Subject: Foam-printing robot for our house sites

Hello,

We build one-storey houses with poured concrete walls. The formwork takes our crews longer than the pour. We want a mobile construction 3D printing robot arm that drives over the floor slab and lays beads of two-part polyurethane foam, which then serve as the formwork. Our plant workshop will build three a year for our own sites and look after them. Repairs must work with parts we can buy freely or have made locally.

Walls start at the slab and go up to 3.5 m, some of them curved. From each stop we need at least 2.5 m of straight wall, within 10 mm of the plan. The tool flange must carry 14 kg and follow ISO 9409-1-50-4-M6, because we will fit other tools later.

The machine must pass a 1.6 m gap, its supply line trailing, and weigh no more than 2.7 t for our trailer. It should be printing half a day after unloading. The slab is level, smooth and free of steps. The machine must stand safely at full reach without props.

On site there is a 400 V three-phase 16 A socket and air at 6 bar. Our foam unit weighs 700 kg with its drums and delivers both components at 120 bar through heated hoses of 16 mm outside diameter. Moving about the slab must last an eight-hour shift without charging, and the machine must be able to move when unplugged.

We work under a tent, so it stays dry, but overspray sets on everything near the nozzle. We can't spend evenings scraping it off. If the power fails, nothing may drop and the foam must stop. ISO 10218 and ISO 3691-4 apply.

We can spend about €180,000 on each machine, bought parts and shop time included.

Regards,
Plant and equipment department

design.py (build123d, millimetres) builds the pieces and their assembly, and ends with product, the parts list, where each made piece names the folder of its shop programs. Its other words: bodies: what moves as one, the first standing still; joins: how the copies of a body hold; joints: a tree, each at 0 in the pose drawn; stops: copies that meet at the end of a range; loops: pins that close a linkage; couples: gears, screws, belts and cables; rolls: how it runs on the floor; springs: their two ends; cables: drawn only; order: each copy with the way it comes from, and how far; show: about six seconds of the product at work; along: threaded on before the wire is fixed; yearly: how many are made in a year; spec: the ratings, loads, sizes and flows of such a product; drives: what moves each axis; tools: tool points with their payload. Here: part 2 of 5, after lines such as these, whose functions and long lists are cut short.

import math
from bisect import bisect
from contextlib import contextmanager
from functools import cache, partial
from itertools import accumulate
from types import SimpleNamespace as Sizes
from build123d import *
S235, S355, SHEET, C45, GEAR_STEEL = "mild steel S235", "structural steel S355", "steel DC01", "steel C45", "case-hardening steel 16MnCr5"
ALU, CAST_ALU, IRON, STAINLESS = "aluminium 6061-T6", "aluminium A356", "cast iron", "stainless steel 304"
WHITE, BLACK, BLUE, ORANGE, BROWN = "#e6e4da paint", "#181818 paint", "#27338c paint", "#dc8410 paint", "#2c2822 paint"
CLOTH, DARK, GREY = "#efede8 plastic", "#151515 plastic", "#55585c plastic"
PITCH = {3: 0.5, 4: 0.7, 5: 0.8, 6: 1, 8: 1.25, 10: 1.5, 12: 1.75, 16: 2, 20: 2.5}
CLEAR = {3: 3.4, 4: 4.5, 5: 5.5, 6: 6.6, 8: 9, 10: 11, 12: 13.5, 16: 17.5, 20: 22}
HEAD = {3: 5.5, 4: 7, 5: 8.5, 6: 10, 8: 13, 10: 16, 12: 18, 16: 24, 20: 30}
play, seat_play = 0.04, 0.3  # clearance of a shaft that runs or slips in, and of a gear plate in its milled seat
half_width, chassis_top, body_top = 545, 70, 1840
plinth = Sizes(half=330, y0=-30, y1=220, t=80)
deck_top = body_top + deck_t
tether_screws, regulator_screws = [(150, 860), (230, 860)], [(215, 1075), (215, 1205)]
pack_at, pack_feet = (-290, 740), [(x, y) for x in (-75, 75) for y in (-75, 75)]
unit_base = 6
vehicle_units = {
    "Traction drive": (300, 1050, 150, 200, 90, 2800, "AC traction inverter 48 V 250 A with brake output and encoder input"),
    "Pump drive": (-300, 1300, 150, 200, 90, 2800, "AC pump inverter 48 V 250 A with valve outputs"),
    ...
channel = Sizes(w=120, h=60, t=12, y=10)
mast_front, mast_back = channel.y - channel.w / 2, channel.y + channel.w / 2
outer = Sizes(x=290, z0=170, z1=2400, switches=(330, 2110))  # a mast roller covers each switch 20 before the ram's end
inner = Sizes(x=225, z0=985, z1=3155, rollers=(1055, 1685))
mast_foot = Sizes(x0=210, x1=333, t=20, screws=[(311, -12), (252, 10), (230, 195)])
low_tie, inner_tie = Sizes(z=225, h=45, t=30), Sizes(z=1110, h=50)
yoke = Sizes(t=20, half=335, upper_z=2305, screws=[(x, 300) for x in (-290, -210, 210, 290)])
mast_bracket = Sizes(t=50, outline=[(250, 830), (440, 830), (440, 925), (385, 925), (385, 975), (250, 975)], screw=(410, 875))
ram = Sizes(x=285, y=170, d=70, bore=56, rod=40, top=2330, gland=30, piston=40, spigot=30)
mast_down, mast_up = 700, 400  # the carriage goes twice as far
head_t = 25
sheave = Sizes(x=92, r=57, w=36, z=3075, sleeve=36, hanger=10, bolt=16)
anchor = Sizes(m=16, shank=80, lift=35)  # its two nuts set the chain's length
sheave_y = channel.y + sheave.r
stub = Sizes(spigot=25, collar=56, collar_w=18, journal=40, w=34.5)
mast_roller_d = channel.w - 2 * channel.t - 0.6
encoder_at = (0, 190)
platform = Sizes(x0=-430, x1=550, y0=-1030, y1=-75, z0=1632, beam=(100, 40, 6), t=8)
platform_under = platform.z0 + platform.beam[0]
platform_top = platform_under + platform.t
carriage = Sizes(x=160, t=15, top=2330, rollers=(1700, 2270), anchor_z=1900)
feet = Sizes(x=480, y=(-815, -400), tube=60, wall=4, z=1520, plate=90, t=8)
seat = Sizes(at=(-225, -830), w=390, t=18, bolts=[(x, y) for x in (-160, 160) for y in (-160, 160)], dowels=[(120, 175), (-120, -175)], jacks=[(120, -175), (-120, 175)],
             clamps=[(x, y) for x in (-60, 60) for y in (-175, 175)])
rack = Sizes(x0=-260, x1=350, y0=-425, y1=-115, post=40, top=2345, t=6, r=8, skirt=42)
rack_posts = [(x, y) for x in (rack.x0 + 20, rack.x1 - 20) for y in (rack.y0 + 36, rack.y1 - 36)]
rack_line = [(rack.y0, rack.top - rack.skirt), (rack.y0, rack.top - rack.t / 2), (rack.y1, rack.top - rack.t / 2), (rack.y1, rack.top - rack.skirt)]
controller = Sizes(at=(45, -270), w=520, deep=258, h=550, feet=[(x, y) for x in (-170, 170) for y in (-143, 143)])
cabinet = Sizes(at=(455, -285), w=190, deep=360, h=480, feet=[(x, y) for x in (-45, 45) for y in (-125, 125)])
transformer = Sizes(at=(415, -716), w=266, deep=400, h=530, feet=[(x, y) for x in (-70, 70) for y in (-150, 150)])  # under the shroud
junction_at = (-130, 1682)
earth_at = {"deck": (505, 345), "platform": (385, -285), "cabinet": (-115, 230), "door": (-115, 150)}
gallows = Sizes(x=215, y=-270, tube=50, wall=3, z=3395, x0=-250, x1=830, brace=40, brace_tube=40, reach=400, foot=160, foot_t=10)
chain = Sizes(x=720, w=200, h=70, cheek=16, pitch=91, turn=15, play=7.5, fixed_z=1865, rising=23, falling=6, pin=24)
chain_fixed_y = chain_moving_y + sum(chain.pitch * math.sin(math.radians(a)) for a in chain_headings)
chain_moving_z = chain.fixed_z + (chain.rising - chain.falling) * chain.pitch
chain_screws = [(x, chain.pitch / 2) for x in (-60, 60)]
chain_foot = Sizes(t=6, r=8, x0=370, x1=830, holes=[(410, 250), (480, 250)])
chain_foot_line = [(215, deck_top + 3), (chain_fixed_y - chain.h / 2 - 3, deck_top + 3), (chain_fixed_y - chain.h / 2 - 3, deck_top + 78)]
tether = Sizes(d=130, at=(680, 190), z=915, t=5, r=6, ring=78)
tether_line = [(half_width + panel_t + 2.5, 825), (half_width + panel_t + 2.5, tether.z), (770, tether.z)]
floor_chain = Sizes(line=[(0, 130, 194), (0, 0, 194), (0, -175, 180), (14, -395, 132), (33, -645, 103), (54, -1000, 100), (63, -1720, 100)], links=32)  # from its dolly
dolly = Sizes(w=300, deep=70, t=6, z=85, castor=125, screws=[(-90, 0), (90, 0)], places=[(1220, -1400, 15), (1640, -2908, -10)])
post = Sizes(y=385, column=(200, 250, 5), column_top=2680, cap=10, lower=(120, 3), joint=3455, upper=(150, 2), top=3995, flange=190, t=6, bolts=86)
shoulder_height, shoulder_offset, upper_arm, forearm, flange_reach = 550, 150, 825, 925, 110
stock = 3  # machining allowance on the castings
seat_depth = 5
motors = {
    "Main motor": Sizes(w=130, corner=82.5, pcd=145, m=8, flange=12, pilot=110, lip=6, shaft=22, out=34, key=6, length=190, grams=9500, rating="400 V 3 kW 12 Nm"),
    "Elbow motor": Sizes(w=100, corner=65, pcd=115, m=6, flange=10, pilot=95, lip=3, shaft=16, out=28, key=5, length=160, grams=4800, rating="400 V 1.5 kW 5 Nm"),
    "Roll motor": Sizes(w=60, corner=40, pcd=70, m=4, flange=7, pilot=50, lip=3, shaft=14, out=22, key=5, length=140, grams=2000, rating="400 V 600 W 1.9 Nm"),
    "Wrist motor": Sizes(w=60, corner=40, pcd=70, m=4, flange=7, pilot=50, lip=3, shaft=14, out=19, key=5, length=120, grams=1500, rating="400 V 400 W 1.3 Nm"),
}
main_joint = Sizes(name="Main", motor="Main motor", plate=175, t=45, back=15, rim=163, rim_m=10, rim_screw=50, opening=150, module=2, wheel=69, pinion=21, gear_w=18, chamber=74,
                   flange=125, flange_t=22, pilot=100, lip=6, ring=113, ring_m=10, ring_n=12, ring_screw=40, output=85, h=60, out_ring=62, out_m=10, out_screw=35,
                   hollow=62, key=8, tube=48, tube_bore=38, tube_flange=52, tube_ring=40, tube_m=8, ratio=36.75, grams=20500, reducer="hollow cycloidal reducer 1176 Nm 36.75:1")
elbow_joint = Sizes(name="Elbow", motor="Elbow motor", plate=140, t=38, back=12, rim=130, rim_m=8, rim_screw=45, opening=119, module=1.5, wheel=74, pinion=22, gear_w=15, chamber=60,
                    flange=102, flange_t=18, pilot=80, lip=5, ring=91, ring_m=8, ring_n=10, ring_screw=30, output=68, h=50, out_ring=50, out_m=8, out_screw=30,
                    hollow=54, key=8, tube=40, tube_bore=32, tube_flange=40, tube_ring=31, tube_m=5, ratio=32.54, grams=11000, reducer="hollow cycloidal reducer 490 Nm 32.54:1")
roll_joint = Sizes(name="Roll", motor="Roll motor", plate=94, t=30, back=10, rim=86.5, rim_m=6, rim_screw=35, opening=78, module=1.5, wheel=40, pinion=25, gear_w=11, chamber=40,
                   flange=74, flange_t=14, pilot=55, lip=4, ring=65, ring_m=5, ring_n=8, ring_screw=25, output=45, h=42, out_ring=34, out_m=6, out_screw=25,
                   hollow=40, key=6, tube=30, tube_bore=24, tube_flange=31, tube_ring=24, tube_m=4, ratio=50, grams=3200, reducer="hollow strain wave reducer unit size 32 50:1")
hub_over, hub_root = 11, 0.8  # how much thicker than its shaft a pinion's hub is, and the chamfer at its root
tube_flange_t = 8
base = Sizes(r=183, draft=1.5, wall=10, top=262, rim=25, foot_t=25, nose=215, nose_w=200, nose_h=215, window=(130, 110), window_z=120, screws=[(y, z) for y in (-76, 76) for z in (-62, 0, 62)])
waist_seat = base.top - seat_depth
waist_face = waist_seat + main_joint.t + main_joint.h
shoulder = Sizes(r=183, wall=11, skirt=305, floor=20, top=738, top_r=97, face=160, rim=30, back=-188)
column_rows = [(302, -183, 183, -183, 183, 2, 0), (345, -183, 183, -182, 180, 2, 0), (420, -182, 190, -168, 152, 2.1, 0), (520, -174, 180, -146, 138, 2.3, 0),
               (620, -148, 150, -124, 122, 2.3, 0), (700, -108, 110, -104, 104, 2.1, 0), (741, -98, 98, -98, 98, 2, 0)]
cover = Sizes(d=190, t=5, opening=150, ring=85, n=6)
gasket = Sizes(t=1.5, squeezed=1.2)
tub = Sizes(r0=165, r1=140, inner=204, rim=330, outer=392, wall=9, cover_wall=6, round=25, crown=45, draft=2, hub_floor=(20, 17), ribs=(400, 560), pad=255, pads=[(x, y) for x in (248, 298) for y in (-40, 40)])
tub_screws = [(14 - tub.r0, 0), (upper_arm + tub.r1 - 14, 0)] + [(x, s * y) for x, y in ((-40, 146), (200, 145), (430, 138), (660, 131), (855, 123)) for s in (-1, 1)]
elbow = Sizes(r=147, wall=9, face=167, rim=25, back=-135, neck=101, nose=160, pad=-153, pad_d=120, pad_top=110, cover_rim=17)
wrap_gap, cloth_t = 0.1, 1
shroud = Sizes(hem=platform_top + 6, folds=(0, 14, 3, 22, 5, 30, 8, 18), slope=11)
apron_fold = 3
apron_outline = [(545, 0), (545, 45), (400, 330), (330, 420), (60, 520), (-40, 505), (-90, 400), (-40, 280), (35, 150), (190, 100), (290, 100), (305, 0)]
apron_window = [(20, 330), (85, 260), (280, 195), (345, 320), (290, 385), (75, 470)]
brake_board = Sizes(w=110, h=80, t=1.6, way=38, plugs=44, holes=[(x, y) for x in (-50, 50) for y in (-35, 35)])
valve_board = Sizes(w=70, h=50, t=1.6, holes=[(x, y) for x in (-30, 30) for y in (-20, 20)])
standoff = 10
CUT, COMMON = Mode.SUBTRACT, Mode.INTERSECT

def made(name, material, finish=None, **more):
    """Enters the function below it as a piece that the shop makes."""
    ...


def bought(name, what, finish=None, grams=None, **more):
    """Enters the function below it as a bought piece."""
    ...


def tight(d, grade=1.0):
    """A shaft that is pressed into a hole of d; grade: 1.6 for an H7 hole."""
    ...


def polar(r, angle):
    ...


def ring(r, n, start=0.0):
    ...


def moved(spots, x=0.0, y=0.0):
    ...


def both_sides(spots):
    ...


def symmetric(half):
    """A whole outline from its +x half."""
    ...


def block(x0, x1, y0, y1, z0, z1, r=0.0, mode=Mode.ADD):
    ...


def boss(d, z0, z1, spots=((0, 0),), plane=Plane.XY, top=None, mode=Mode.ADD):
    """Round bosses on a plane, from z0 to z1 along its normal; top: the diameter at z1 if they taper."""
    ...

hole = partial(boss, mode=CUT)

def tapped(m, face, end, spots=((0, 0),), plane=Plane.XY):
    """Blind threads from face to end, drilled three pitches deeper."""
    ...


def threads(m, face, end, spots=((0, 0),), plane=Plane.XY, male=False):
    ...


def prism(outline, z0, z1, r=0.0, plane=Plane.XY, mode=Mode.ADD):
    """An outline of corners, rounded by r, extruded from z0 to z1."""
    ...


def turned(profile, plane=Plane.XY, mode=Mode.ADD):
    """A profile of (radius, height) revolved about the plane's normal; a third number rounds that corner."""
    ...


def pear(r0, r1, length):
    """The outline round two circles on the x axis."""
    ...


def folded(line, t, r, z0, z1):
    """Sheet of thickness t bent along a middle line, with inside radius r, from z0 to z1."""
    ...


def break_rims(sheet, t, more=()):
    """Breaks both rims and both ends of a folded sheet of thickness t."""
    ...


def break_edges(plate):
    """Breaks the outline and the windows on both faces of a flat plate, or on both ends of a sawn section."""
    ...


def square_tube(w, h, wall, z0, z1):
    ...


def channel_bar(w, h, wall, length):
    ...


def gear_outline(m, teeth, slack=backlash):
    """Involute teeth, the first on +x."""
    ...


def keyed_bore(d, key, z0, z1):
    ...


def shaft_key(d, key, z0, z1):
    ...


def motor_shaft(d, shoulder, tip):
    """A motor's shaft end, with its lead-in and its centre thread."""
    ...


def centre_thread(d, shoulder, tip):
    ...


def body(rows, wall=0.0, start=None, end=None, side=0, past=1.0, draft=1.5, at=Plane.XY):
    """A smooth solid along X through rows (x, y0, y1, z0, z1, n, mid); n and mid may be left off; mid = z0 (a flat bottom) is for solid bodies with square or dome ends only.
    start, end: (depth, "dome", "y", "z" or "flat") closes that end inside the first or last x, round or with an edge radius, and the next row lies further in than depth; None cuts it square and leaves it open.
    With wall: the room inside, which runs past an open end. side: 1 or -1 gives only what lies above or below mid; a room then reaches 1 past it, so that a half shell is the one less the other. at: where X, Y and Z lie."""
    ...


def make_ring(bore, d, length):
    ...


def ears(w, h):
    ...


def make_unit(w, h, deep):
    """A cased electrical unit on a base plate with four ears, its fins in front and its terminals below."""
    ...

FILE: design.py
@bought("Power pack", "hydraulic power pack 48 V 3 kW, 16 l/min, 7 l tank, with 50 bar relief, load-holding and lowering valves", "dark grey paint", 26000)
def make_power_pack():
    with BuildPart() as p:
        block(-90, 90, -90, 90, 0, 8, 10)
        boss(176, 8, 300)
        block(-62, 62, -62, 62, 300, 380, 6)
        boss(130, 380, 590)
        boss(36, 62, 110, [(0, 340)], Plane.YZ)
        hole(CLEAR[8], 0, 8, pack_feet)
    return p.part


for unit_name, (_, _, *unit_size, unit_grams, unit_what) in vehicle_units.items():
    bought(unit_name, unit_what, "aluminium", unit_grams)(partial(make_unit, *unit_size))


# ---------------------------------------------------------------- mast
@made("Outer upright", S355, BLACK)
def make_outer_upright():
    with BuildPart() as p:
        channel_bar(channel.w, channel.h, channel.t, outer.z1 - outer.z0)
        hole(12, 0, -channel.t, [(0, z - outer.z0) for z in outer.switches], Plane.XZ)
        break_edges(p)
    return p.part


@made("Inner upright", S355, BLACK)
def make_inner_upright():
    with BuildPart() as p:
        channel_bar(channel.w, channel.h, channel.t, inner.z1 - inner.z0)
        hole(stub.spigot, 0, -channel.t, [(0, z - inner.z0) for z in inner.rollers], Plane.XZ)
        break_edges(p)
    return p.part


@made("Mast foot", S355, BLACK)
def make_mast_foot():
    with BuildPart() as p:
        block(mast_foot.x0, mast_foot.x1, mast_front - 8, plinth.y1, 0, mast_foot.t, 8)
        hole(CLEAR[16], 0, mast_foot.t, mast_foot.screws)
        hole(ram.spigot + 0.5, 0, mast_foot.t, [(ram.x, ram.y)])
    return p.part


@made("Low tie", S235, BLACK)
def make_low_tie():
    with BuildPart() as p:
        block(-low_tie.t / 2, low_tie.t / 2, -low_tie.h / 2, low_tie.h / 2, -outer.x, outer.x)
    return p.part


@made("Inner tie", S235, BLACK)
def make_inner_tie():
    with BuildPart() as p:
        block(-channel.t / 2, channel.t / 2, -inner_tie.h / 2, inner_tie.h / 2, channel.h - inner.x, inner.x - channel.h)
    return p.part


def yoke_plate(notch, back, ram_play):
    clear = outer.x - channel.h + 4
    prism(symmetric([(clear, notch), (clear, mast_back), (outer.x, mast_back), (outer.x, 10), (outer.x + 25, 10), (yoke.half, 110), (yoke.half, back[0][1]), *back]), 0, yoke.t)
    hole(ram.d + ram_play, 0, yoke.t, both_sides([(ram.x, ram.y)]))


encoder_screws = [(-50, 0), (50, 0)]


@made("Lower yoke", S355, BLACK)
def make_lower_yoke():
    with BuildPart() as p:
        yoke_plate(mast_back + 12, [(yoke.half - 10, 330), (185, 330), (185, 250)], 3)
        hole(CLEAR[10], 0, yoke.t, yoke.screws)
        hole(CLEAR[anchor.m], 0, yoke.t, both_sides([(sheave.x, sheave_y + sheave.r)]))
        hole(6, 0, yoke.t, moved(encoder_screws, *encoder_at))
        break_edges(p)
    return p.part


@made("Upper yoke", S355, BLACK)
def make_upper_yoke():
    with BuildPart() as p:
        yoke_plate(205, [(yoke.half - 25, 250)], 1)
        for s in (-1, 1):
            hole(8, s * yoke.half, s * ram.x, [(ram.y, yoke.t / 2)], Plane.YZ)
        break_edges(p)
    return p.part


@made("Mast bracket", S235, BLACK)
def make_mast_bracket():
    with BuildPart() as p:
        prism(mast_bracket.outline, 0, mast_bracket.t, 8)
        hole(CLEAR[12], 0, mast_bracket.t, [mast_bracket.screw])
    return p.part


@made("Crosshead", S355, BLACK)
def make_crosshead():
    with BuildPart() as p:
        prism(symmetric([(150, 0), (150, mast_front - 6), (inner.x + 15, mast_front - 6), (inner.x + 15, 70), (yoke.half, 130), (yoke.half, 215)]), 0, head_t, 2)
        hole(CLEAR[12], 0, head_t, both_sides([(ram.x, ram.y)]))
        hole(8, 0, head_t, [encoder_at])
        break_edges(p)
    return p.part


@made("Sheave hanger", S355, BLACK)
def make_sheave_hanger():
    with BuildPart() as p:
        boss(80, 0, sheave.hanger)
        block(-40, 40, 0, inner.z1 - sheave.z, 0, sheave.hanger)
        hole(sheave.bolt + 0.5, 0, sheave.hanger)
    return p.part


chain_sheave = "leaf chain sheave 100 x 32 with roller bearing"


@bought("Sheave", chain_sheave, "steel", 1500)
def make_sheave():
    r, w, bore = sheave.r - 8, sheave.w / 2 - 2.1, sheave.sleeve / 2 + 0.05
    with BuildPart() as p:
        turned([(bore, -w), (r + 8, -w), (r + 8, 4 - w), (r, 4 - w), (r, w - 4), (r + 8, w - 4), (r + 8, w), (bore, w)])
    return p.part


@bought("Sheave sleeve", chain_sheave, "steel", 250)
def make_sheave_sleeve():
    w = sheave.w / 2
    with BuildPart() as p:
        boss(sheave.sleeve, -w, w)
        for s in (-1, 1):
            boss(sheave.sleeve + 10, s * (w - 2), s * w)
        hole(sheave.bolt + 0.1, -w, w)
    return p.part


@bought("Chain anchor", "leaf chain anchor bolt M16", "blackened steel", 250, threads=threads(anchor.m, -3, -anchor.shank, male=True))
def make_chain_anchor():
    with BuildPart() as p:
        boss(anchor.m, -anchor.shank, 0)
        block(-13, 13, -13, 13, 0, 45, 3)
        block(-8.5, 8.5, -13, 13, 18, 45, mode=CUT)
    return p.part


@made("Roller stub", S355)
def make_roller_stub():
    a, b, c, end = stub.spigot / 2 - 0.05, stub.collar / 2, tight(stub.journal) / 2, stub.collar_w + stub.w - 1
    with BuildPart() as p:
        turned([(0, 1 - channel.t), (a - 0.5, 1 - channel.t), (a, 1.5 - channel.t), (a, 0), (b, 0), (b, stub.collar_w), (c, stub.collar_w), (c, end - 1), (c - 1, end), (0, end)])
    return p.part


@bought("Mast roller", "combined mast roller bearing, 95 across, bore 40, with an eccentric that sets its side roller", "steel", 1500)
def make_mast_roller():
    with BuildPart() as p:
        turned([(stub.journal / 2, 0), (mast_roller_d / 2, 0, 3), (mast_roller_d / 2, stub.w, 4), (stub.journal / 2, stub.w)])
    return p.part


lift_ram = "hydraulic cylinder, bore 56, rod 40, stroke 1100, 160 bar, with hose-burst valve"
piston_top = ram.top - ram.gland - mast_up


@bought("Ram barrel", lift_ram, BLACK, 26000)
def make_ram_barrel():
    with BuildPart() as p:
        boss(ram.d, outer.z0, ram.top)
        boss(ram.spigot, outer.z0 - 15, outer.z0)
        hole(ram.bore, piston_top - ram.piston - mast_down, ram.top - ram.gland)
        hole(ram.rod + 0.1, ram.top - ram.gland, ram.top)
    return p.part


@bought("Ram rod", lift_ram, "#30343a paint", 12500, threads=threads(12, inner.z1, inner.z1 - 25))
def make_ram_rod():
    with BuildPart() as p:
        boss(ram.rod, piston_top, inner.z1)
        boss(ram.bore - 0.1, piston_top - ram.piston, piston_top)
        hole(12, inner.z1, inner.z1 - 25)
    return p.part


@bought("Height encoder", "absolute draw-wire encoder 24 V 2 m", "aluminium", 700)
def make_height_encoder():
    with BuildPart() as p:
        block(-60, 60, -25, 25, 0, 5, 5)
        block(-38, 38, -35, 35, 0, 80, 8)
        boss(14, 80, 100)
        hole(CLEAR[6], 0, 5, encoder_screws)
    return p.part


@bought("End switch", "inductive proximity switch M12 24 V, range 4, with lock nut", "nickel", 40, threads=threads(12, 0, -11, male=True))
def make_end_switch():
    with BuildPart() as p:
        boss(12, -11, 28)
        prism(ring(9.8, 6), 0, 4)
    return p.part


# ---------------------------------------------------------------- navigation post
@made("Post column", S235, WHITE)
def make_post_column():
    with BuildPart() as p:
        square_tube(*post.column, 0, post.column_top - deck_top)
    return p.part


@made("Column cap", S235, WHITE)
def make_column_cap():
    with BuildPart() as p:
        block(-post.column[0] / 2, post.column[0] / 2, -post.column[1] / 2, post.column[1] / 2, 0, post.cap, 10)
        hole(60, 0, post.cap)
    return p.part


@made("Lower post", S235, WHITE)
def make_lower_post():
    return make_ring(post.lower[0] - 2 * post.lower[1], post.lower[0], post.joint - post.t - post.column_top - post.cap)


@made("Upper post", S235, WHITE)
def make_upper_post():
    return make_ring(post.upper[0] - 2 * post.upper[1], post.upper[0], post.top - post.joint - 2 * post.t)


@made("Post flange", S235, WHITE)
def make_post_flange():
    with BuildPart() as p:
        boss(post.flange, 0, post.t)
        hole(60, 0, post.t)
        hole(CLEAR[6], 0, post.t, ring(post.bolts, 4, 45))
    return p.part


@bought("Navigation laser", "rotating navigation laser scanner 24 V 20 W", "#1c1c22 plastic", 2400, threads=threads(6, 0, 12, ring(post.bolts, 4, 45)))
def make_navigation_laser():
    with BuildPart() as p:
        turned([(0, 0), (post.flange / 2, 0), (post.flange / 2, 14), (68, 26), (52, 138, 12), (0, 138)])
        hole(6, 0, 12, ring(post.bolts, 4, 45))
    return p.part


# ---------------------------------------------------------------- carriage and platform
@made("Carriage back", S355, WHITE)
def make_carriage_back():
    w = carriage.x + 12
    with BuildPart() as p:
        prism([(platform.x0, platform.z0), (platform.x1, platform.z0), (platform.x1, platform_top), (w + 90, platform_top), (w, 1900), (w, carriage.top),
               (-w, carriage.top), (-w, 1900), (-w - 90, platform_top), (platform.x0, platform_top)], 0, carriage.t)
        block(-100, 100, 1980, 2240, 0, carriage.t, 30, CUT)
        break_edges(p)
    return p.part


@made("Carriage cheek", S355, BLACK)
def make_carriage_cheek():
    with BuildPart() as p:
        block(platform.y1 + carriage.t, 50, platform.z0, carriage.top, 0, carriage.t)
        hole(stub.spigot, 0, carriage.t, [(channel.y, z) for z in carriage.rollers])
        break_edges(p)
    return p.part


@made("Anchor bar", S355, BLACK)
def make_anchor_bar():
    w = carriage.x - carriage.t
    with BuildPart() as p:
        block(-w, w, platform.y1 + carriage.t, 45, 0, yoke.t)
        hole(CLEAR[anchor.m], 0, yoke.t, both_sides([(sheave.x, channel.y)]))
    return p.part


rib_way, platform_ways = (-560, platform.z0 + 45), [cabinet.at, transformer.at, (45, -480)]  # for cables


@made("Platform rib", S355, WHITE)
def make_platform_rib():
    with BuildPart() as p:
        block(platform.y0 + platform.beam[2], platform.y1, platform.z0, platform_under, 0, carriage.t)
        for z in (platform.z0, platform_under - platform.beam[2]):
            block(platform.y0, platform.y0 + platform.beam[1], z, z + platform.beam[2], 0, carriage.t, mode=CUT)
        hole(50, 0, carriage.t, [rib_way])
        break_edges(p)
    return p.part


junction_screws = [(-95, 0), (95, 0)]


@made("Front beam", S235, WHITE)
def make_front_beam():
    with BuildPart() as p:
        channel_bar(*platform.beam, platform.x1 - platform.x0)
        hole(6, 0, -platform.beam[2], [(0, junction_at[0] + x - platform.x0) for x, _ in junction_screws], Plane.XZ)
        hole(16, 0, -platform.beam[2], [(0, junction_at[0] + 40 - platform.x0)], Plane.XZ)
        break_edges(p)
    return p.part


@made("Side beam", S235, WHITE)
def make_side_beam():
    with BuildPart() as p:
        channel_bar(*platform.beam, platform.y1 - platform.y0 - platform.beam[1])
    return p.part


@made("Platform deck", S235, WHITE)
def make_platform_deck():
    with BuildPart() as p:
        block(platform.x0, platform.x1, platform.y0, platform.y1, 0, platform.t)
        hole(8, 0, platform.t, [s for unit in (controller, cabinet) for s in moved(unit.feet, *unit.at)])
        hole(6, 0, platform.t, [earth_at["platform"]])
        hole(22, 0, platform.t, moved(seat.bolts, *seat.at))  # for the tips of the arm's bolts
        hole(CLEAR[8], 0, platform.t, rack_posts + moved(transformer.feet, *transformer.at))
        hole(40, 0, platform.t, platform_ways)
        break_edges(p)
    return p.part


@made("Arm seat", S235, WHITE)
def make_arm_seat():
    with BuildPart() as p:
        block(-seat.w / 2, seat.w / 2, -seat.w / 2, seat.w / 2, 0, seat.t, 40)
        hole(200, 0, seat.t)
        hole(16, 0, seat.t, seat.bolts)
        hole(8, 0, seat.t, seat.dowels)
        hole(6.6, 0, seat.t, seat.clamps)  # for the screws that hold it in the mill
    return p.part


@made("Foot post", S235, WHITE)
def make_foot_post():
    with BuildPart() as p:
        square_tube(feet.tube, feet.tube, feet.wall, 0, platform_under - feet.z)
    return p.part


@made("Foot plate", S235, WHITE)
def make_foot_plate():
    with BuildPart() as p:
        block(-feet.plate / 2, feet.plate / 2, -feet.plate / 2, feet.plate / 2, 0, feet.t, 6)
        hole(10, 0, feet.t)
    return p.part


@bought("Height finder", "laser distance sensor 24 V 3 W in a housing", DARK, 600)
def make_height_finder():
    with BuildPart() as p:
        block(-105, 105, -14, 14, 0, unit_base, 6)
        block(-80, 80, -45, 45, 0, 50, 10)
        boss(48, 50, 72, [(-45, 0)])
        hole(CLEAR[6], 0, unit_base, junction_screws)
    return p.part


@made("Rack post", ALU, "aluminium")
def make_rack_post():
    w, length = rack.post / 2, rack.top - rack.t - platform_top
    with BuildPart() as p:
        block(-w, w, -w, w, 0, length)
        tapped(8, 0, 20)
        tapped(8, length, length - 20)
    return p.part


def folded_rack_roof():
    with BuildPart() as p:
        folded(rack_line, rack.t, rack.r, rack.x0, rack.x1)
        hole(CLEAR[8], -rack.top, rack.t - rack.top, [(y, x) for x, y in rack_posts], Plane.XZ)
        hole(30, -rack.top, rack.t - rack.top, [(gallows.y, gallows.x)], Plane.XZ)
    return p.part


@made("Rack roof", S235, BLACK)
def make_rack_roof():
    with BuildPart() as p:
        add(folded_rack_roof())
        break_rims(p, rack.t)
    return p.part


@made("Gallows foot", S235, BLACK)
def make_gallows_foot():
    with BuildPart() as p:
        block(-gallows.foot / 2, gallows.foot / 2, -gallows.foot / 2, gallows.foot / 2, 0, gallows.foot_t, 15)
        hole(30, 0, gallows.foot_t)
    return p.part


@made("Gallows post", S235, BROWN)
def make_gallows_post():
    with BuildPart() as p:
        square_tube(gallows.tube, gallows.tube, gallows.wall, 0, gallows.z - rack.top - gallows.foot_t)
    return p.part


@made("Gallows bar", S235, BROWN)
def make_gallows_bar():
    with BuildPart() as p:
        square_tube(gallows.tube, gallows.tube, gallows.wall, 0, gallows.x1 - gallows.x0)
        break_edges(p)
    return p.part


brace_length = gallows.reach / math.cos(math.radians(gallows.brace))


@made("Gallows brace", S235, BROWN)
def make_gallows_brace():
    w = gallows.brace_tube
    low, high = (w * math.tan(math.radians(a)) for a in (gallows.brace, 90 - gallows.brace))
    with BuildPart() as p:
        square_tube(w, w, gallows.wall, -w, brace_length + w)
        prism([(-w, -low), (w, low), (w, brace_length - high), (-w, brace_length + high)], -w, w, plane=Plane.XZ, mode=COMMON)
    return p.part


@made("Chain plate", S235, BROWN)
def make_chain_plate():
    with BuildPart() as p:
        block(-chain.w / 2 - 5, chain.w / 2 + 5, gallows.z - chain_moving_z + 5, 62, 0, 6, 6)
        hole(CLEAR[8], 0, 6, chain_screws)
    return p.part


def folded_chain_foot():
    with BuildPart() as p:
        folded(chain_foot_line, chain_foot.t, chain_foot.r, chain_foot.x0, chain_foot.x1)
        hole(CLEAR[10], -deck_top, -deck_top - chain_foot.t, [(y, x) for x, y in chain_foot.holes], Plane.XZ)
        hole(CLEAR[8], chain_fixed_y - chain.h, chain_fixed_y, [(chain.fixed_z + z, chain.x + x) for x, z in chain_screws], Plane.YZ)
    return p.part


@made("Chain foot", S235, BLACK)
def make_chain_foot():
    with BuildPart() as p:
        add(folded_chain_foot())
        break_rims(p, chain_foot.t)
    return p.part


link_screws = [(along, across) for across, along in chain_screws]


def make_chain_link(end=False):
    """From its holes at the origin to its pins a pitch along x; +y is the inside of the bend. An end link has a thicker, tapped crossbar."""
    w, h, inside, lap, pins = chain.w / 2, chain.h / 2, chain.w / 2 - chain.cheek, chain.w / 2 - chain.cheek / 2, [(chain.pitch, 0)]
    with BuildPart() as p:
        for s in (-1, 1):
            block(16, chain.pitch - 16, -h, h, *sorted((s * inside, s * w)))
            hole(chain.h + 0.6, s * inside, s * (lap + 0.2))
            hole(chain.h + 0.6, s * (lap - 0.2), s * w, pins)
            boss(chain.h, s * (lap + 0.2), s * w)
            hole(chain.pin + 0.3, s * lap, s * w)
            boss(chain.h, s * inside, s * (lap - 0.2), pins)
            boss(chain.pin, s * inside, s * (w - 1), pins)
        for y0, y1 in ((-h, 7 - h), (h - (10 if end else 7), h)):
            block(20, chain.pitch - 20, y0, y1, 0.3 - inside, inside - 0.3)
            block(37, chain.pitch - 37, y0, y1, -inside, inside)
        if end:
            hole(8, -h, 10 - h, link_screws, Plane.XZ)
    return p.part


energy_chain = "energy chain 200 x 70, pitch 91, R350"
bought("Chain link", energy_chain, DARK, 330)(make_chain_link)
bought("Chain end link", energy_chain, DARK, 360, threads=threads(8, -chain.h / 2, 10 - chain.h / 2, link_screws, Plane.XZ))(partial(make_chain_link, True))


def floor_chain_joints():
    """A frame at each joint: z runs along the chain, which lies on its side, and x across it."""
    path = Edge.make_spline(floor_chain.line)
    spots = [(path.position_at(k / floor_chain.links), path.tangent_at(k / floor_chain.links)) for k in range(floor_chain.links + 1)]
    return [Plane(at + Vector(0, 0, max(chain.w / 2 - at.Z, 0)), Vector(0, 0, 1).cross(way), way) for at, way in spots]


@bought("Floor chain", "energy chain 200 x 70 for the tether, its first 1.9 m, with end bracket", DARK, 6000)
def make_floor_chain():
    frames, foot = floor_chain_joints(), dolly.z + dolly.t
    gap = Solid.make_box(chain.h + 20, chain.w - 2 * chain.cheek - 8, 22, Plane((-chain.h / 2 - 10, chain.cheek + 4 - chain.w / 2, -11)))
    with BuildPart() as p:
        for w, h, mode in ((chain.h, chain.w, Mode.ADD), (chain.h - 14, chain.w - 2 * chain.cheek, CUT)):
            add(Solid.make_loft([Wire.make_rect(w, h, f) for f in frames[::2]], ruled=True), mode=mode)
        add([f * gap for f in frames[1:-1]], mode=CUT)
        block(-102, 102, -14, 14, foot, foot + 4, 5)
        block(-30, 30, -14, 14, foot, foot + 12)
        hole(CLEAR[6], foot, foot + 4, dolly.screws)
    return p.part


@bought("Mains plug", "CEE plug 400 V 16 A, five poles, with cord grip", "#b02020 plastic", 180)
def make_mains_plug():
    with BuildPart() as p:
        turned([(0, 0), (14, 0), (17, 25), (30, 55), (32, 100), (28, 100), (28, 138), (25, 138), (25, 102), (0, 102)])
        boss(5, 102, 134, ring(13, 5))
    return p.part


collar_screws = ring(tether.ring, 4, 45)


@made("Tether bracket", S235, BLUE)
def make_tether_bracket():
    with BuildPart() as p:
        folded(tether_line, tether.t, tether.r, -90, 90)
        hole(tether.d + 2, -tether.z - tether.t, tether.t - tether.z, [(tether.at[0], 0)], Plane.XZ)
        hole(5, -tether.z - tether.t, tether.t - tether.z, moved(collar_screws, tether.at[0]), Plane.XZ)
        hole(CLEAR[8], half_width, half_width + 20, [(z, tether.at[1] - y) for y, z in tether_screws], Plane.YZ)
    return p.part


@bought("Tether collar", "split flange clamp 130 for a hose sleeve", "#2a2020 plastic", 200)
def make_tether_collar():
    r = tether.d / 2
    with BuildPart() as p:
        turned([(r + 0.5, 0), (tether.ring + 7, 0), (tether.ring + 7, 5), (r + 7, 5), (r + 7, 25, 2), (r + 0.5, 25)])
        hole(CLEAR[5], 0, 5, collar_screws)
    return p.part


@bought("Air regulator", "compressed-air filter regulator G1/4 with gauge, and a check valve ahead of its two outlets", "aluminium", 650)
def make_air_regulator():
    with BuildPart() as p:
        block(-15, 15, -78, 78, 0, 4, 6)
        block(-28, 28, -5, 50, 0, 70, 5)
        boss(44, 5, 52, [(0, 42)], Plane.XZ, top=36)
        boss(55, 70, 92, [(0, 24)])
        hole(CLEAR[6], 0, 4, [(0, -65), (0, 65)])
    return p.part


@bought("Air tank", "compressed-air tank 1 l, 10 bar, on a bracket, with a vent cock", "aluminium", 1100)
def make_air_tank():
    with BuildPart() as p:
        block(-15, 15, -132, 132, 0, 4, 6)
        block(-15, 15, -80, 80, 0, 20)
        boss(86, -105, 105, [(0, 50)], Plane.XZ)
        boss(18, -63, -40, [(0, 50)], Plane.YZ)
        boss(16, 40, 62, [(-85, 50)], Plane.YZ)  # the cock sits low, so that it drains water too
        block(58, 66, -105, -65, 44, 56)
        hole(CLEAR[6], 0, 4, [(0, -120), (0, 120)])
    return p.part


@made("Dolly bar", S235, BLACK)
def make_dolly_bar():
    with BuildPart() as p:
        block(-dolly.w / 2, dolly.w / 2, -dolly.deep / 2, dolly.deep / 2, 0, dolly.t, 20)
        hole(CLEAR[8], 0, dolly.t, [(-dolly.castor, 0), (dolly.castor, 0)])
        hole(6, 0, dolly.t, dolly.screws)
    return p.part


@bought("Castor", "castor 60 with M8 socket", "#202020 plastic", 220, threads=threads(8, dolly.z, dolly.z - 14))
def make_castor():
    with BuildPart() as p:
        boss(60, -13, 13, [(0, 30)], Plane.YZ)
        prism([(-18, dolly.z - 14), (18, dolly.z - 14), (9, 24), (-9, 24)], -17, 17, plane=Plane.YZ)
        boss(42, dolly.z - 16, dolly.z)
        hole(8, dolly.z, dolly.z - 14)
    return p.part


@bought("Sleeve clamp", "saddle clamp 130 with strap", "#2a2020 plastic", 250)
def make_sleeve_clamp():
    centre = [(0, 30 + tether.d / 2)]
    with BuildPart() as p:
        block(-102, 102, -14, 14, 0, 4, 5)
        block(-25, 25, -14, 14, 0, 40)
        boss(tether.d + 12, -14, 14, centre, Plane.XZ)
        hole(tether.d + 1, -14, 14, centre, Plane.XZ)
        hole(CLEAR[6], 0, 4, dolly.screws)
    return p.part


# ---------------------------------------------------------------- equipment on the platform
@bought("Arm controller", "robot controller 400 V 3 kVA: computer, six servo drives, safety board, 24 V brake supply", "#3a3a36 paint", 50000)
def make_arm_controller():
    w, deep = controller.w / 2, controller.deep / 2
    with BuildPart() as p:
        block(-w, w, -deep, deep, 0, controller.h, 6)
        for x in {x for x, _ in controller.feet}:
            block(x - 20, x + 20, -deep - 26, deep + 26, 0, 4, 5)
        for z in range(330, 500, 20):
            block(-200, 60, -deep, 4 - deep, z, z + 8, mode=CUT)
        boss(46, deep, deep + 22, [(150, 260)], Plane.XZ)  # main switch
        block(20, 100, -deep - 22, -deep, 115, 165, 4)  # socket of the arm's harness
        hole(CLEAR[8], 0, 4, controller.feet)
    return p.part


@bought("Transformer", "three-phase transformer 400 V 6 kVA in a case", "light grey paint", 58000, threads=threads(8, 0, 16, transformer.feet))
def make_transformer():
    w, deep = transformer.w / 2, transformer.deep / 2
    with BuildPart() as p:
        block(-w, w, -deep, deep, 0, transformer.h, 20)
        hole(8, 0, 16, transformer.feet)
    return p.part


enclosure = "sealed steel enclosure 360 x 480 x 190 with earth points"
door_screws = [(y, z) for y in (-165, 165) for z in (15, cabinet.h - 15)]
door_x, cabinet_back = cabinet.w / 2 - 14, 6 - cabinet.w / 2
valve_board_at, gland_at = (0, 150), (0, -120)
# Units on the cabinet's back: y, z, width, height, depth, grams, what is bought
cabinet_units = {
    "Mains breaker": (-115, 340, 72, 90, 70, 500, "residual-current circuit breaker 400 V 16 A 30 mA, four poles, with neutral and earth terminals"),
    "Valve supply": (10, 350, 120, 110, 90, 800, "power supply 230 V to 24 V 5 A with fuse"),
}
back_screws = [s for y, z, w, h, *_ in cabinet_units.values() for s in moved(ears(w, h), y, z)] + [earth_at["cabinet"]]
door_stud = door_x + 3


@bought("Cabinet", enclosure, "#ecebf0 paint", 9000, threads=threads(6, door_x, door_x - 12, door_screws, Plane.YZ) + threads(6, cabinet_back, -cabinet.w / 2, back_screws, Plane.YZ)
        + threads(3, cabinet_back + standoff, cabinet_back, moved(valve_board.holes, *valve_board_at), Plane.YZ))
def make_cabinet():
    deep = cabinet.deep / 2
    with BuildPart() as p:
        prism([(-deep, 0), (deep, 0), (deep, cabinet.h), (-deep, cabinet.h)], -cabinet.w / 2, door_x, 6, Plane.YZ)
        block(cabinet_back, door_x, 2 - deep, deep - 2, 2, cabinet.h - 2, mode=CUT)
        for y, z in door_screws:
            block(door_x - 12, door_x, y - 13, y + 13, z - 13, z + 13)
        boss(6, cabinet_back, cabinet_back + standoff, moved(valve_board.holes, *valve_board_at), Plane.YZ)
        hole(3, cabinet_back + standoff, cabinet_back, moved(valve_board.holes, *valve_board_at), Plane.YZ)
        hole(6, door_x, door_x - 12, door_screws, Plane.YZ)
        hole(6, cabinet_back, -cabinet.w / 2, back_screws, Plane.YZ)
        hole(CLEAR[8], 0, 2, cabinet.feet)
        hole(40, 0, 2)
        hole(40, cabinet.h - 2, cabinet.h, [gland_at])
    return p.part


@bought("Cabinet door", enclosure, "#ecebf0 paint", 2500, threads=threads(6, door_stud, door_stud + 8, [earth_at["door"]], Plane.YZ))
def make_cabinet_door():
    deep = cabinet.deep / 2
    with BuildPart() as p:
        prism([(-deep, 0), (deep, 0), (deep, cabinet.h), (-deep, cabinet.h)], door_x, cabinet.w / 2, 6, Plane.YZ)
        fillet(p.faces().sort_by(Axis.X)[-1].edges(), 4)
        block(door_x, cabinet.w / 2 - 2, 30 - deep, deep - 30, 30, cabinet.h - 30, mode=CUT)
        hole(CLEAR[6], door_x, cabinet.w / 2, door_screws, Plane.YZ)
        boss(14, door_stud, cabinet.w / 2 - 2, [earth_at["door"]], Plane.YZ)
        hole(6, door_stud, door_stud + 8, [earth_at["door"]], Plane.YZ)
    return p.part


for unit_name, (_, _, *unit_size, unit_grams, unit_what) in cabinet_units.items():
    bought(unit_name, unit_what, "light grey paint", unit_grams)(partial(make_unit, *unit_size))


def make_board(size):
    with BuildPart() as p:
        block(-size.w / 2, size.w / 2, -size.h / 2, size.h / 2, 0, size.t)
        hole(3.2, 0, size.t, size.holes)
    return p.part


@made("Valve board", "FR4", "green")
def make_valve_board():
    return make_board(valve_board)


def shroud_form(grow):
    """The cloth over the transformer: flat on top, and hanging in folds that deepen toward the hem."""
    top = Face.make_rect(transformer.w, transformer.deep)
    rim = top.fillet_2d(20, top.vertices()).outer_wire()
    count = 6 * len(shroud.folds)
    spots = [(rim.position_at(k / count), rim.tangent_at(k / count).cross(Vector(0, 0, 1))) for k in range(count)]
    sections = []
    for z, share in ((transformer.h + grow, 0), (shroud.hem - platform_top - 20, 1)):
        folds = [shroud.folds[k % len(shroud.folds)] * (0.5 if out.Y > 0.5 else 1.6 if min(out.X, out.Y) < -0.5 else 1) for k, (_, out) in enumerate(spots)]
        points = [at + out * (4 + share * (4 + fold)) + Vector(0, 0, z) for (at, out), fold in zip(spots, folds)]
        ways = [(points[(k + 1) % count] - points[k - 1]) / 6 for k in range(count)]
        points = [q + way.cross(Vector(0, 0, 1)).normalized() * (1 + 0.35 * share) * grow for q, way in zip(points, ways)]
        sections.append(Wire([Edge.make_bezier(points[k - 1], points[k - 1] + ways[k - 1], points[k] - ways[k], points[k]) for k in range(count)]))
    return Solid.make_loft(sections, ruled=True)


shroud_box = (-400, 400, -400, 400, shroud.hem - platform_top, 600)


def draped(form, box):
    """One panel of cloth: the skin of a form, trimmed to a box."""
    with BuildPart() as p:
        add(form(wrap_gap + cloth_t))
        block(*box, mode=COMMON)
        add(form(wrap_gap), mode=CUT)
    return p.part


@made("Shroud", "fabric", CLOTH)
def make_shroud():
    return draped(shroud_form, shroud_box)


apron_edge = (transformer.at[1] - transformer.deep / 2 - 9, platform_top + transformer.h + wrap_gap + 1.5 * cloth_t)
apron_line = [(apron_edge[0] + 70, apron_edge[1]), apron_edge, moved([polar(540, 270 - shroud.slope)], *apron_edge)[0]]


@made("Apron", "fabric", "#d9d7cd plastic")
def make_apron():
    down = Vector(polar(1, 270 - shroud.slope))
    face = Plane(apron_edge, (0, 0, 1), down.cross(Vector(0, 0, -1)))
    with BuildPart() as p:
        folded(apron_line, cloth_t, apron_fold, -100, transformer.at[0] + transformer.w / 2 - 3)
        prism([(545, -20), *apron_outline[1:-1], (apron_outline[-1][0], 20), (apron_outline[-1][0], -20)], -100, 100, plane=face, mode=COMMON)
        prism(apron_window, -5, 5, 25, face, CUT)
    return p.part


# ---------------------------------------------------------------- servo motors: the flange is at z = 0 and the shaft points up
def motor_screws(size):
    return ring(size.pcd / 2, 4, 45)


def motor_levels(size):
    """Where the stator and the brake end."""
    return -round(0.62 * size.length), -round(0.82 * size.length)


def make_stator(size):
    w, end = size.w / 2, motor_levels(size)[0]
    relief = size.pcd / 2 / math.sqrt(2) - HEAD[size.m] / 2 - 1.5
    with BuildPart() as p:
        block(-w, w, -w, w, end, 0)
        boss(2 * size.corner, end, 0, mode=COMMON)
        for sx, sy in ((1, 1), (1, -1), (-1, 1), (-1, -1)):
            block(*sorted((sx * relief, sx * w)), *sorted((sy * relief, sy * w)), end, -size.flange, mode=CUT)
        boss(size.pilot - play, 0, size.lip - 0.5)
        hole(size.shaft + 4.1, end, size.lip)
        hole(0.5 * size.w + 1, end + 9, -size.flange - 1)
        hole(CLEAR[size.m], -size.flange, 0, motor_screws(size))
    return p.part


def make_rotor(size):
    end, rear = motor_levels(size)
    with BuildPart() as p:
        boss(size.shaft + 4, rear - 4, size.lip)
        boss(0.5 * size.w, end + 9.2, -size.flange - 1.2)
        motor_shaft(size.shaft, size.lip, size.out)
        shaft_key(size.shaft, size.key, size.lip + 2, size.out - 2)
    return p.part


def make_brake(size):
    end, rear = motor_levels(size)
    with BuildPart() as p:
        boss(0.9 * size.w, rear, end)
        hole(size.shaft + 4.1, rear, end)
    return p.part


def make_encoder(size):
    rear = motor_levels(size)[1]
    with BuildPart() as p:
        turned([(0, -size.length), (0.42 * size.w, -size.length, 4), (0.42 * size.w, rear), (0, rear)])
        hole(size.shaft + 4.1, rear, rear - 5)
        boss(20, -size.length, -size.length - 12)  # keyed socket for power, brake and feedback
    return p.part


for motor_name, motor_size in motors.items():
    servo = f"servo motor {motor_size.rating}, flange {motor_size.w}, with 24 V brake and multi-turn encoder"
    for motor_part, maker, look, share in (("stator", make_stator, "black paint", 0.56), ("brake", make_brake, "blackened steel", 0.15), ("encoder", make_encoder, "#a01c1c plastic", 0.04)):
        bought(f"{motor_name} {motor_part}", servo, look, share * motor_size.grams)(partial(maker, motor_size))
    bought(f"{motor_name} rotor", servo, "steel", 0.25 * motor_size.grams, threads=centre_thread(motor_size.shaft, motor_size.lip, motor_size.out))(partial(make_rotor, motor_size))


# ---------------------------------------------------------------- joint modules: the gear plate's back is at z = 0 and the motor lies toward +x
def centres(j):
    return j.module * (j.wheel + j.pinion) / 2


def pinion_way(j):
    return j.module * (j.pinion + 2) + 5


def rim_screws(j):
    return ring(j.rim, 10)[1:]


def case_screws(j):
    return ring(j.ring, j.ring_n, 180 / j.ring_n)


def output_screws(j):
    return [polar(j.out_ring, a + b) for a in (0, 120, 240) for b in ((-30, 0, 30) if j.out_m > 6 else (-25, 25))]


def tube_screws(j):
    return [polar(j.tube_ring, a) for a in (95, 150, 210, 265)]


def gear_plate(j):
    motor, at = motors[j.motor], centres(j)
    with BuildPart() as p:
        boss(2 * j.plate - seat_play, 0, j.t)
        hole(2 * j.pilot, j.t - j.lip, j.t)
        hole(2 * j.chamber, j.back, j.t)
        hole(pinion_way(j), 0, j.t, [(at, 0)])
        hole(motor.pilot, 0, motor.lip, [(at, 0)])
        hole(j.tube, 0, j.back)
        hole(CLEAR[j.rim_m], 0, j.t, rim_screws(j))
        hole(HEAD[j.rim_m] + 1, j.t - j.rim_m - 0.5, j.t, rim_screws(j))
        tapped(j.ring_m, j.t, j.t - (j.ring_screw - j.flange_t) - 2 * PITCH[j.ring_m], case_screws(j))
        tapped(motor.m, 0, j.back, moved(motor_screws(motor), at))
        hole(j.tube_m, 0, j.back, tube_screws(j))
    return p.part


def centre_gear(j):
    with BuildPart() as p:
        extrude(gear_outline(j.module, j.wheel), j.gear_w)
        keyed_bore(j.hollow, j.key, 0, j.gear_w)
    return p.part


def pinion_hub(j):
    """Diameter and length of the hub that reaches down to the motor shaft's shoulder."""
    motor = motors[j.motor]
    return motor.shaft + hub_over, j.back + 2 - motor.lip


def hub_profile(d, length):
    return [(d / 2, -length), (d / 2, -hub_root), (d / 2 + hub_root, 0)]


def motor_pinion(j):
    motor, (hub_d, hub) = motors[j.motor], pinion_hub(j)
    with BuildPart() as p:
        extrude(gear_outline(j.module, j.pinion), j.gear_w)
        turned([(0, -hub), *hub_profile(hub_d, hub), (0, 0)])
        keyed_bore(motor.shaft, motor.key, -hub, j.gear_w)
    return p.part


def tube_flat(j):
    """Where the cable tube's flange is cut back to clear the motor."""
    return centres(j) - motors[j.motor].w / 2 - 0.5


def cable_tube(j, end=None, bore=None):
    r, inside, end = (j.tube - play) / 2, (bore or j.tube_bore) / 2, end or j.t + j.h - 1
    with BuildPart() as p:
        turned([(inside + 1, -tube_flange_t), (j.tube_flange, -tube_flange_t), (j.tube_flange, 0), (r, 0), (r, end - 0.8), (r - 0.8, end), (inside + 1, end), (inside, end - 1), (inside, 1 - tube_flange_t)])
        block(tube_flat(j), j.tube_flange, -j.tube_flange, j.tube_flange, -tube_flange_t, 0, mode=CUT)
        hole(CLEAR[j.tube_m], -tube_flange_t, 0, tube_screws(j))
    return p.part


def make_reducer_case(j):
    top, r = j.t + j.h - 8, j.output + 0.1
    with BuildPart() as p:
        turned([(r, j.t - j.lip + 0.5), (j.pilot - play / 2, j.t - j.lip + 0.5), (j.pilot - play / 2, j.t), (j.flange, j.t), (j.flange, j.t + j.flange_t), (j.pilot, j.t + j.flange_t), (j.pilot, top),
                (r + 6, top), (r + 6, top - 7), (r, top - 7), (r, j.t + 16), (r + 4, j.t + 12), (r, j.t + 8)])
        hole(CLEAR[j.ring_m], j.t, j.t + j.flange_t, case_screws(j))
    return p.part


def make_reducer_seal(j):
    top = j.t + j.h - 8
    with BuildPart() as p:
        turned([(j.output + 0.02, top - 7), (j.output + 6.1, top - 7), (j.output + 6.1, top), (j.output + 0.02, top)])
    return p.part


def output_thread(j):
    return j.t + j.h, j.t + j.h - 2.2 * j.out_m


def make_reducer_output(j):
    r, top, a, b = j.output - play / 2, j.t + j.h, j.hollow / 2 + 0.05, j.tube / 2 + 0.3
    with BuildPart() as p:
        turned([(a, j.t), (r, j.t), (r, j.t + 8), (r + 4, j.t + 12), (r, j.t + 16), (r, top - 1), (r - 1, top), (b, top), (b, j.t + 16.2), (a, j.t + 16.2), (a, j.t + 12.1), (a + 3, j.t + 12.1), (a + 3, j.t + 6.9), (a, j.t + 6.9)])
        if "cycloidal" in j.reducer:  # the three spur gears on its crankshafts
            boss(j.output - a - 3, j.t - j.lip + 1, j.t, ring((j.output + a) / 2, 3, 60))
        hole(j.out_m, *output_thread(j), output_screws(j))
    return p.part


def make_reducer_input(j):
    with BuildPart() as p:
        boss(tight(j.hollow), j.back + 2, j.t + 16)
        boss(j.hollow + 6, j.back + 2 + j.gear_w, j.t - j.lip)
        boss(j.hollow + 6, j.t + 7, j.t + 12)
        shaft_key(j.hollow, j.key, j.back + 3, j.back + 1 + j.gear_w)
        hole(j.tube + 2, j.back, j.t + 16)
    return p.part

for joint_size in (main_joint, elbow_joint, roll_joint):
    for reducer_part, maker, look, share in (("case", make_reducer_case, "blackened steel", 0.4), ("seal", make_reducer_seal, "#5a2a22 plastic", 0.003), ("input", make_reducer_input, "steel", 0)):
        bought(f"{joint_size.name} reducer {reducer_part}", joint_size.reducer, look, share * joint_size.grams)(partial(maker, joint_size))
    bought(f"{joint_size.name} reducer output", joint_size.reducer, "steel", 0.57 * joint_size.grams,
           threads=threads(joint_size.out_m, *output_thread(joint_size), output_screws(joint_size)))(partial(make_reducer_output, joint_size))


@made("Main gear plate", ALU, ORANGE)
def make_main_gear_plate():
    return gear_plate(main_joint)


@made("Main centre gear", GEAR_STEEL, "steel")
def make_main_centre_gear():
    return centre_gear(main_joint)


@made("Main pinion", GEAR_STEEL, "steel")
def make_main_pinion():
    return motor_pinion(main_joint)


@made("Main cable tube", ALU, "aluminium")
def make_main_cable_tube():
    return cable_tube(main_joint)


@made("Elbow gear plate", ALU, ORANGE)
def make_elbow_gear_plate():
    return gear_plate(elbow_joint)


@made("Elbow centre gear", GEAR_STEEL, "steel")
def make_elbow_centre_gear():
    return centre_gear(elbow_joint)


@made("Elbow pinion", GEAR_STEEL, "steel")
def make_elbow_pinion():
    return motor_pinion(elbow_joint)


@made("Elbow cable tube", ALU, "aluminium")
def make_elbow_cable_tube():
    return cable_tube(elbow_joint)


@made("Roll gear plate", ALU, ORANGE)
def make_roll_gear_plate():
    return gear_plate(roll_joint)


@made("Roll centre gear", GEAR_STEEL, "steel")
def make_roll_centre_gear():
    return centre_gear(roll_joint)


@made("Roll pinion", GEAR_STEEL, "steel")
def make_roll_pinion():
    return motor_pinion(roll_joint)


@made("Roll cable tube", ALU, "aluminium")
def make_roll_cable_tube():
    return cable_tube(roll_joint)


# ---------------------------------------------------------------- arm castings; each has an outside and a room, which carry the machining stock
def joint_opening(j, z0, z1, plane):
    """The cored way for a joint module's motor, with its notch."""
    half = motors[j.motor].w / 2 + 3
    boss(2 * j.opening, z0, z1, plane=plane)
    prism([(0, -half), (centres(j) + half, -half), (centres(j) + half, half), (0, half)], z0, z1, half - 1 - 0.55 * half, plane)


def joint_seat(j, plane, thread):
    """Faces a casting's rim, and sinks the gear plate's seat to the plane."""
    hole(2 * j.plate + 20, seat_depth, seat_depth + 12, plane=plane)
    hole(2 * j.plate, 0, seat_depth, plane=plane)
    hole(j.rim_m, 0, -thread, rim_screws(j), plane)


def output_seat(j, plane, floor, centre):
    """Sinks a reducer output's pilot to the plane, and drills the floor behind it for its screws."""
    hole(2 * j.output, 0, -seat_depth - stock, plane=plane)
    hole(centre, 0, floor, plane=plane)
    hole(CLEAR[j.out_m], 0, floor, output_screws(j), plane)


def pad_d(j):
    return 2 * j.out_ring + HEAD[j.out_m] + 4


cover_screws = ring(cover.ring, cover.n, 30)
base_slope = math.tan(math.radians(base.draft))
connector_plane = Plane((-base.nose + base.window_z * base_slope, 0, base.window_z), (0, -1, 0), (-1, 0, base_slope))


def base_outside():
    with BuildPart() as p:
        boss(2 * (base.r + (base.top + stock) * base_slope), -stock, base.top + stock, top=2 * base.r)
        with BuildSketch(Plane.XY.offset(-stock)):
            RectangleRounded(seat.w, seat.w, 40)
        extrude(amount=base.foot_t + stock, taper=base.draft)
        with BuildSketch(Plane.XY.offset(-stock)), Locations((-base.nose / 2 - stock * base_slope, 0)):
            RectangleRounded(base.nose, base.nose_w, 12)
        extrude(amount=base.nose_h + stock, taper=base.draft)
    return p.part


def base_room():
    inside = base.r - base.wall
    with BuildPart() as p:
        turned([(0, -stock), (inside + base.top * base_slope, -stock), (inside + 1, waist_seat - base.rim, 4), (0, waist_seat - base.rim)])
        joint_opening(main_joint, waist_seat - base.rim, base.top + stock, Plane.XY)
        block(base.wall + 8 - base.nose, 0, 14 - base.nose_w / 2, base.nose_w / 2 - 14, -stock, base.nose_h - base.wall, 6)
        w, h = (v / 2 for v in base.window)
        prism([(-w, -h), (w, -h), (w, h), (-w, h)], -30, 5, 10, connector_plane)
    return p.part


@made("Arm base", IRON, ORANGE)
def make_arm_base():
    with BuildPart() as p:
        add(base_outside())
        add(base_room(), mode=CUT)
        block(-300, 300, -300, 300, -stock, 0, mode=CUT)
        joint_seat(main_joint, Plane.XY.offset(waist_seat), base.rim)
        hole(CLEAR[16], 0, base.foot_t, seat.bolts)
        hole(8, 0, base.foot_t, seat.dowels + seat.jacks)
        hole(5, 0, -20, base.screws, connector_plane)
    return p.part


connector_size, socket_screws = (172, 144), [(x, y) for x in (-42, 42) for y in (-16, 16)]


@made("Connector plate", ALU, "aluminium")
def make_connector_plate():
    w, h = (v / 2 for v in connector_size)
    with BuildPart() as p:
        block(-w, w, -h, h, 0, cover.t, 8)
        block(-34, 34, -17, 17, 0, cover.t, 3, CUT)
        hole(CLEAR[5], 0, cover.t, base.screws)
        hole(4, 0, cover.t, socket_screws)
        hole(3, 0, cover.t, brake_board.holes)
    return p.part


@made("Connector gasket", "rubber NBR", "black rubber")
def make_connector_gasket():
    w, h = (v / 2 for v in connector_size)
    with BuildPart() as p:
        block(-w, w, -h, h, 0, gasket.t, 8)
        block(-base.window[0] / 2, base.window[0] / 2, -base.window[1] / 2, base.window[1] / 2, 0, gasket.t, 10, CUT)
        hole(CLEAR[5], 0, gasket.t, base.screws)
    return p.part


@bought("Harness socket", "sealed heavy-duty connector 10B with modules of 20 poles 500 V 16 A and 42 signal poles, keyed, with plug and hood", "grey paint", 420)
def make_harness_socket():
    with BuildPart() as p:
        block(-47, 47, -22, 22, 0, 4, 4)
        block(-36, 36, -21, 21, 4, 72, 6)
        block(-32, 32, -15, 15, -cover.t - 4, 0, 3)
        boss(30, -36, -56, [(0, 48)], Plane.YZ)
        hole(CLEAR[4], 0, 4, socket_screws)
    return p.part


@made("Brake board", "FR4", "green")
def make_brake_board():
    with BuildPart() as p:
        add(make_board(brake_board))
        hole(brake_board.way, 0, brake_board.t)
    return p.part


@bought("Standoff", "brass hexagon standoff M3 x 10, male and female", "brass", 2, threads=threads(3, 0, -4, male=True) + threads(3, standoff + 6, standoff - 1))
def make_standoff():
    with BuildPart() as p:
        prism(ring(3.2, 6), 0, standoff + 6)
        boss(3, -4, 0)
        hole(3, standoff + 6, standoff - 1)
    return p.part


@made("Round cover", ALU, ORANGE)
def make_round_cover():
    with BuildPart() as p:
        boss(cover.d, 0, cover.t)
        hole(CLEAR[5], 0, cover.t, cover_screws)
    return p.part


@made("Round gasket", "rubber NBR", "black rubber")
def make_round_gasket():
    with BuildPart() as p:
        boss(cover.d, 0, gasket.t)
        hole(cover.opening, 0, gasket.t)
        hole(CLEAR[5], 0, gasket.t, cover_screws)
    return p.part


shoulder_axis = Plane((shoulder_height, shoulder_offset, 0))
waist_plane = Plane.YZ.offset(waist_face)
shoulder_plane = Plane((shoulder_height, shoulder_offset, shoulder.face - seat_depth), (0, -1, 0), (0, 0, 1))
shoulder_covers = [Plane.YZ.offset(shoulder.top), Plane((shoulder_height, shoulder_offset, shoulder.back), (1, 0, 0), (0, 0, -1))]


def barrel(r, face, back, grow):
    """The profile of a joint's barrel: drafted from the parting, and rounded down to the boss of its cover."""
    lean, small = math.tan(math.radians(1.5)), cover.d / 2 + 2 + grow
    wide = r + face * lean + grow
    return [(0, back - grow), (small, back - grow), (small + 0.5, back + 18 - grow / 2), (wide - 4, back + 52 - grow / 2, 0.42 * r + grow), (wide, 0), (r + grow, face + grow), (0, face + grow)]


@cache
def shoulder_outside(grow=0.0):
    with BuildPart() as p:
        add(body(column_rows, -grow, past=0))
        turned(barrel(shoulder.r, shoulder.face + stock, shoulder.back, grow), shoulder_axis)
    return p.part


@cache
def shoulder_room():
    j, floor_top, rim = main_joint, waist_face + shoulder.floor, shoulder.face - shoulder.rim
    with BuildPart() as p:
        add(body(column_rows, shoulder.wall, past=0))
        block(floor_top - 1, shoulder.top - 18, -400, 400, -400, 400, mode=COMMON)
        turned(barrel(shoulder.r, rim + shoulder.wall, shoulder.back + 7, -shoulder.wall), shoulder_axis)
        hole(2 * shoulder.r, rim, 300, plane=shoulder_axis)
        hole(pad_d(j), waist_face, floor_top, plane=Plane.YZ)
        joint_opening(j, -shoulder.rim, seat_depth + stock, shoulder_plane)
        boss(cover.opening, -25, stock, plane=shoulder_covers[0])
        boss(cover.opening, -30, 0, plane=shoulder_covers[1])
        turned([(0, column_rows[0][0]), (shoulder.r - 14, column_rows[0][0]), (shoulder.r - 17, waist_face - seat_depth, 8), (30, waist_face - seat_depth), (30, floor_top + 20), (0, floor_top + 20)], Plane.YZ)
    return p.part


@made("Shoulder", CAST_ALU, ORANGE)
def make_shoulder():
    with BuildPart() as p:
        add(shoulder_outside())
        add(shoulder_room(), mode=CUT)
        block(shoulder.skirt - 10, shoulder.skirt, -300, 300, -300, 300, mode=CUT)
        hole(cover.d + 20, 0, 10, plane=shoulder_covers[0])
        turned([(shoulder.top_r, 0), (shoulder.top_r + 2, -2), (shoulder.top_r + 4, 0)], shoulder_covers[0], CUT)  # breaks the faced top's edge
        output_seat(main_joint, waist_plane, shoulder.floor, 60)
        joint_seat(main_joint, shoulder_plane, shoulder.rim - seat_depth)
        for plane in shoulder_covers:
            tapped(5, 0, -10, cover_screws, plane)
    return p.part


tub_hubs = [(main_joint, 0, shoulder_plane.origin.Z + main_joint.t + main_joint.h, tub.hub_floor[0]), (elbow_joint, upper_arm, elbow.face - seat_depth + elbow_joint.t + elbow_joint.h, tub.hub_floor[1])]


def slab(grow, depth, edge):
    """The upper arm's outline, drafted from its rim to the given depth and rounded there; grow thickens it all round."""
    with BuildPart() as p:
        extrude(Pos(0, 0, tub.rim) * pear(tub.r0 + grow, tub.r1 + grow, upper_arm), abs(depth) + grow, dir=(0, 0, math.copysign(1, depth)), taper=tub.draft)
        fillet(p.faces().sort_by(Axis.Z)[-1 if depth > 0 else 0].edges(), edge + grow)
    return p.part


def tub_form(grow):
    return slab(grow, tub.inner - tub.rim, tub.round)


def cover_form(grow):
    return slab(grow, tub.outer - tub.rim, tub.crown)


def tub_room(fat=0.0):
    with BuildPart() as p:
        add(tub_form(-tub.wall))
        for j, x, face, floor_t in tub_hubs:
            turned([(0, tub.inner), (j.flange + 17, tub.inner), (j.flange + 14, face + 6, 8), (pad_d(j) / 2 + 12, face + 8), (pad_d(j) / 2, face + floor_t + stock), (0, face + floor_t + stock)], Plane((x, 0, 0)), CUT)
        hole(34, tub.inner, tub.pad + stock, tub.pads, top=28)
        hole(20 + fat, tub.rim - 25, tub.rim, tub_screws, top=24 + fat)
        for x in tub.ribs:
            block(x - 4, x + 4, -tub.r0, tub.r0, tub.inner, tub.pad - 10, mode=CUT)
    return p.part


def tub_hub_pockets():
    with BuildPart() as p:
        for j, x, face, _ in tub_hubs:
            turned([(0, tub.inner), (j.flange + 7, tub.inner), (j.flange + 4.5, face - seat_depth, 6), (0, face - seat_depth)], Plane((x, 0, 0)))
    return p.part


tube_bush = (main_joint.tube, 56, tub.hub_floor[0])
tub_ways = (tube_bush[1], 44)


@made("Upper arm", CAST_ALU, ORANGE)
def make_upper_arm():
    with BuildPart() as p:
        add(tub_form(0))
        add([tub_room(), tub_hub_pockets()], mode=CUT)
        for (j, x, face, floor_t), centre in zip(tub_hubs, tub_ways):
            output_seat(j, Plane((x, 0, face)), floor_t, centre)
            hole(pad_d(j) + 2, face + floor_t, face + floor_t + stock, [(x, 0)])
        hole(36, tub.pad, tub.pad + stock, tub.pads)
        tapped(10, tub.pad, tub.pad - 22, tub.pads)
        tapped(6, tub.rim, tub.rim - 14, tub_screws)
    return p.part


cover_seat, cover_well = tub.rim + 22, 12
tub_webs = [tuple(Vector(x, y) + Vector(x - min(max(x, 0), upper_arm), y).normalized() * 7)[:2] for x, y in tub_screws]  # they join the screws' bosses to the wall


def cover_room(fat=0.0):
    with BuildPart() as p:
        add(cover_form(-tub.cover_wall))
        for spots in (tub_screws, tub_webs):
            hole(24 + fat, tub.rim, tub.outer, spots, top=20 + fat)
    return p.part


@made("Arm cover", CAST_ALU, ORANGE)
def make_arm_cover():
    with BuildPart() as p:
        add(cover_form(0))
        add(cover_room(), mode=CUT)
        hole(CLEAR[6], tub.rim, cover_seat, tub_screws)
        hole(cover_well, cover_seat, tub.outer, tub_screws)
    return p.part
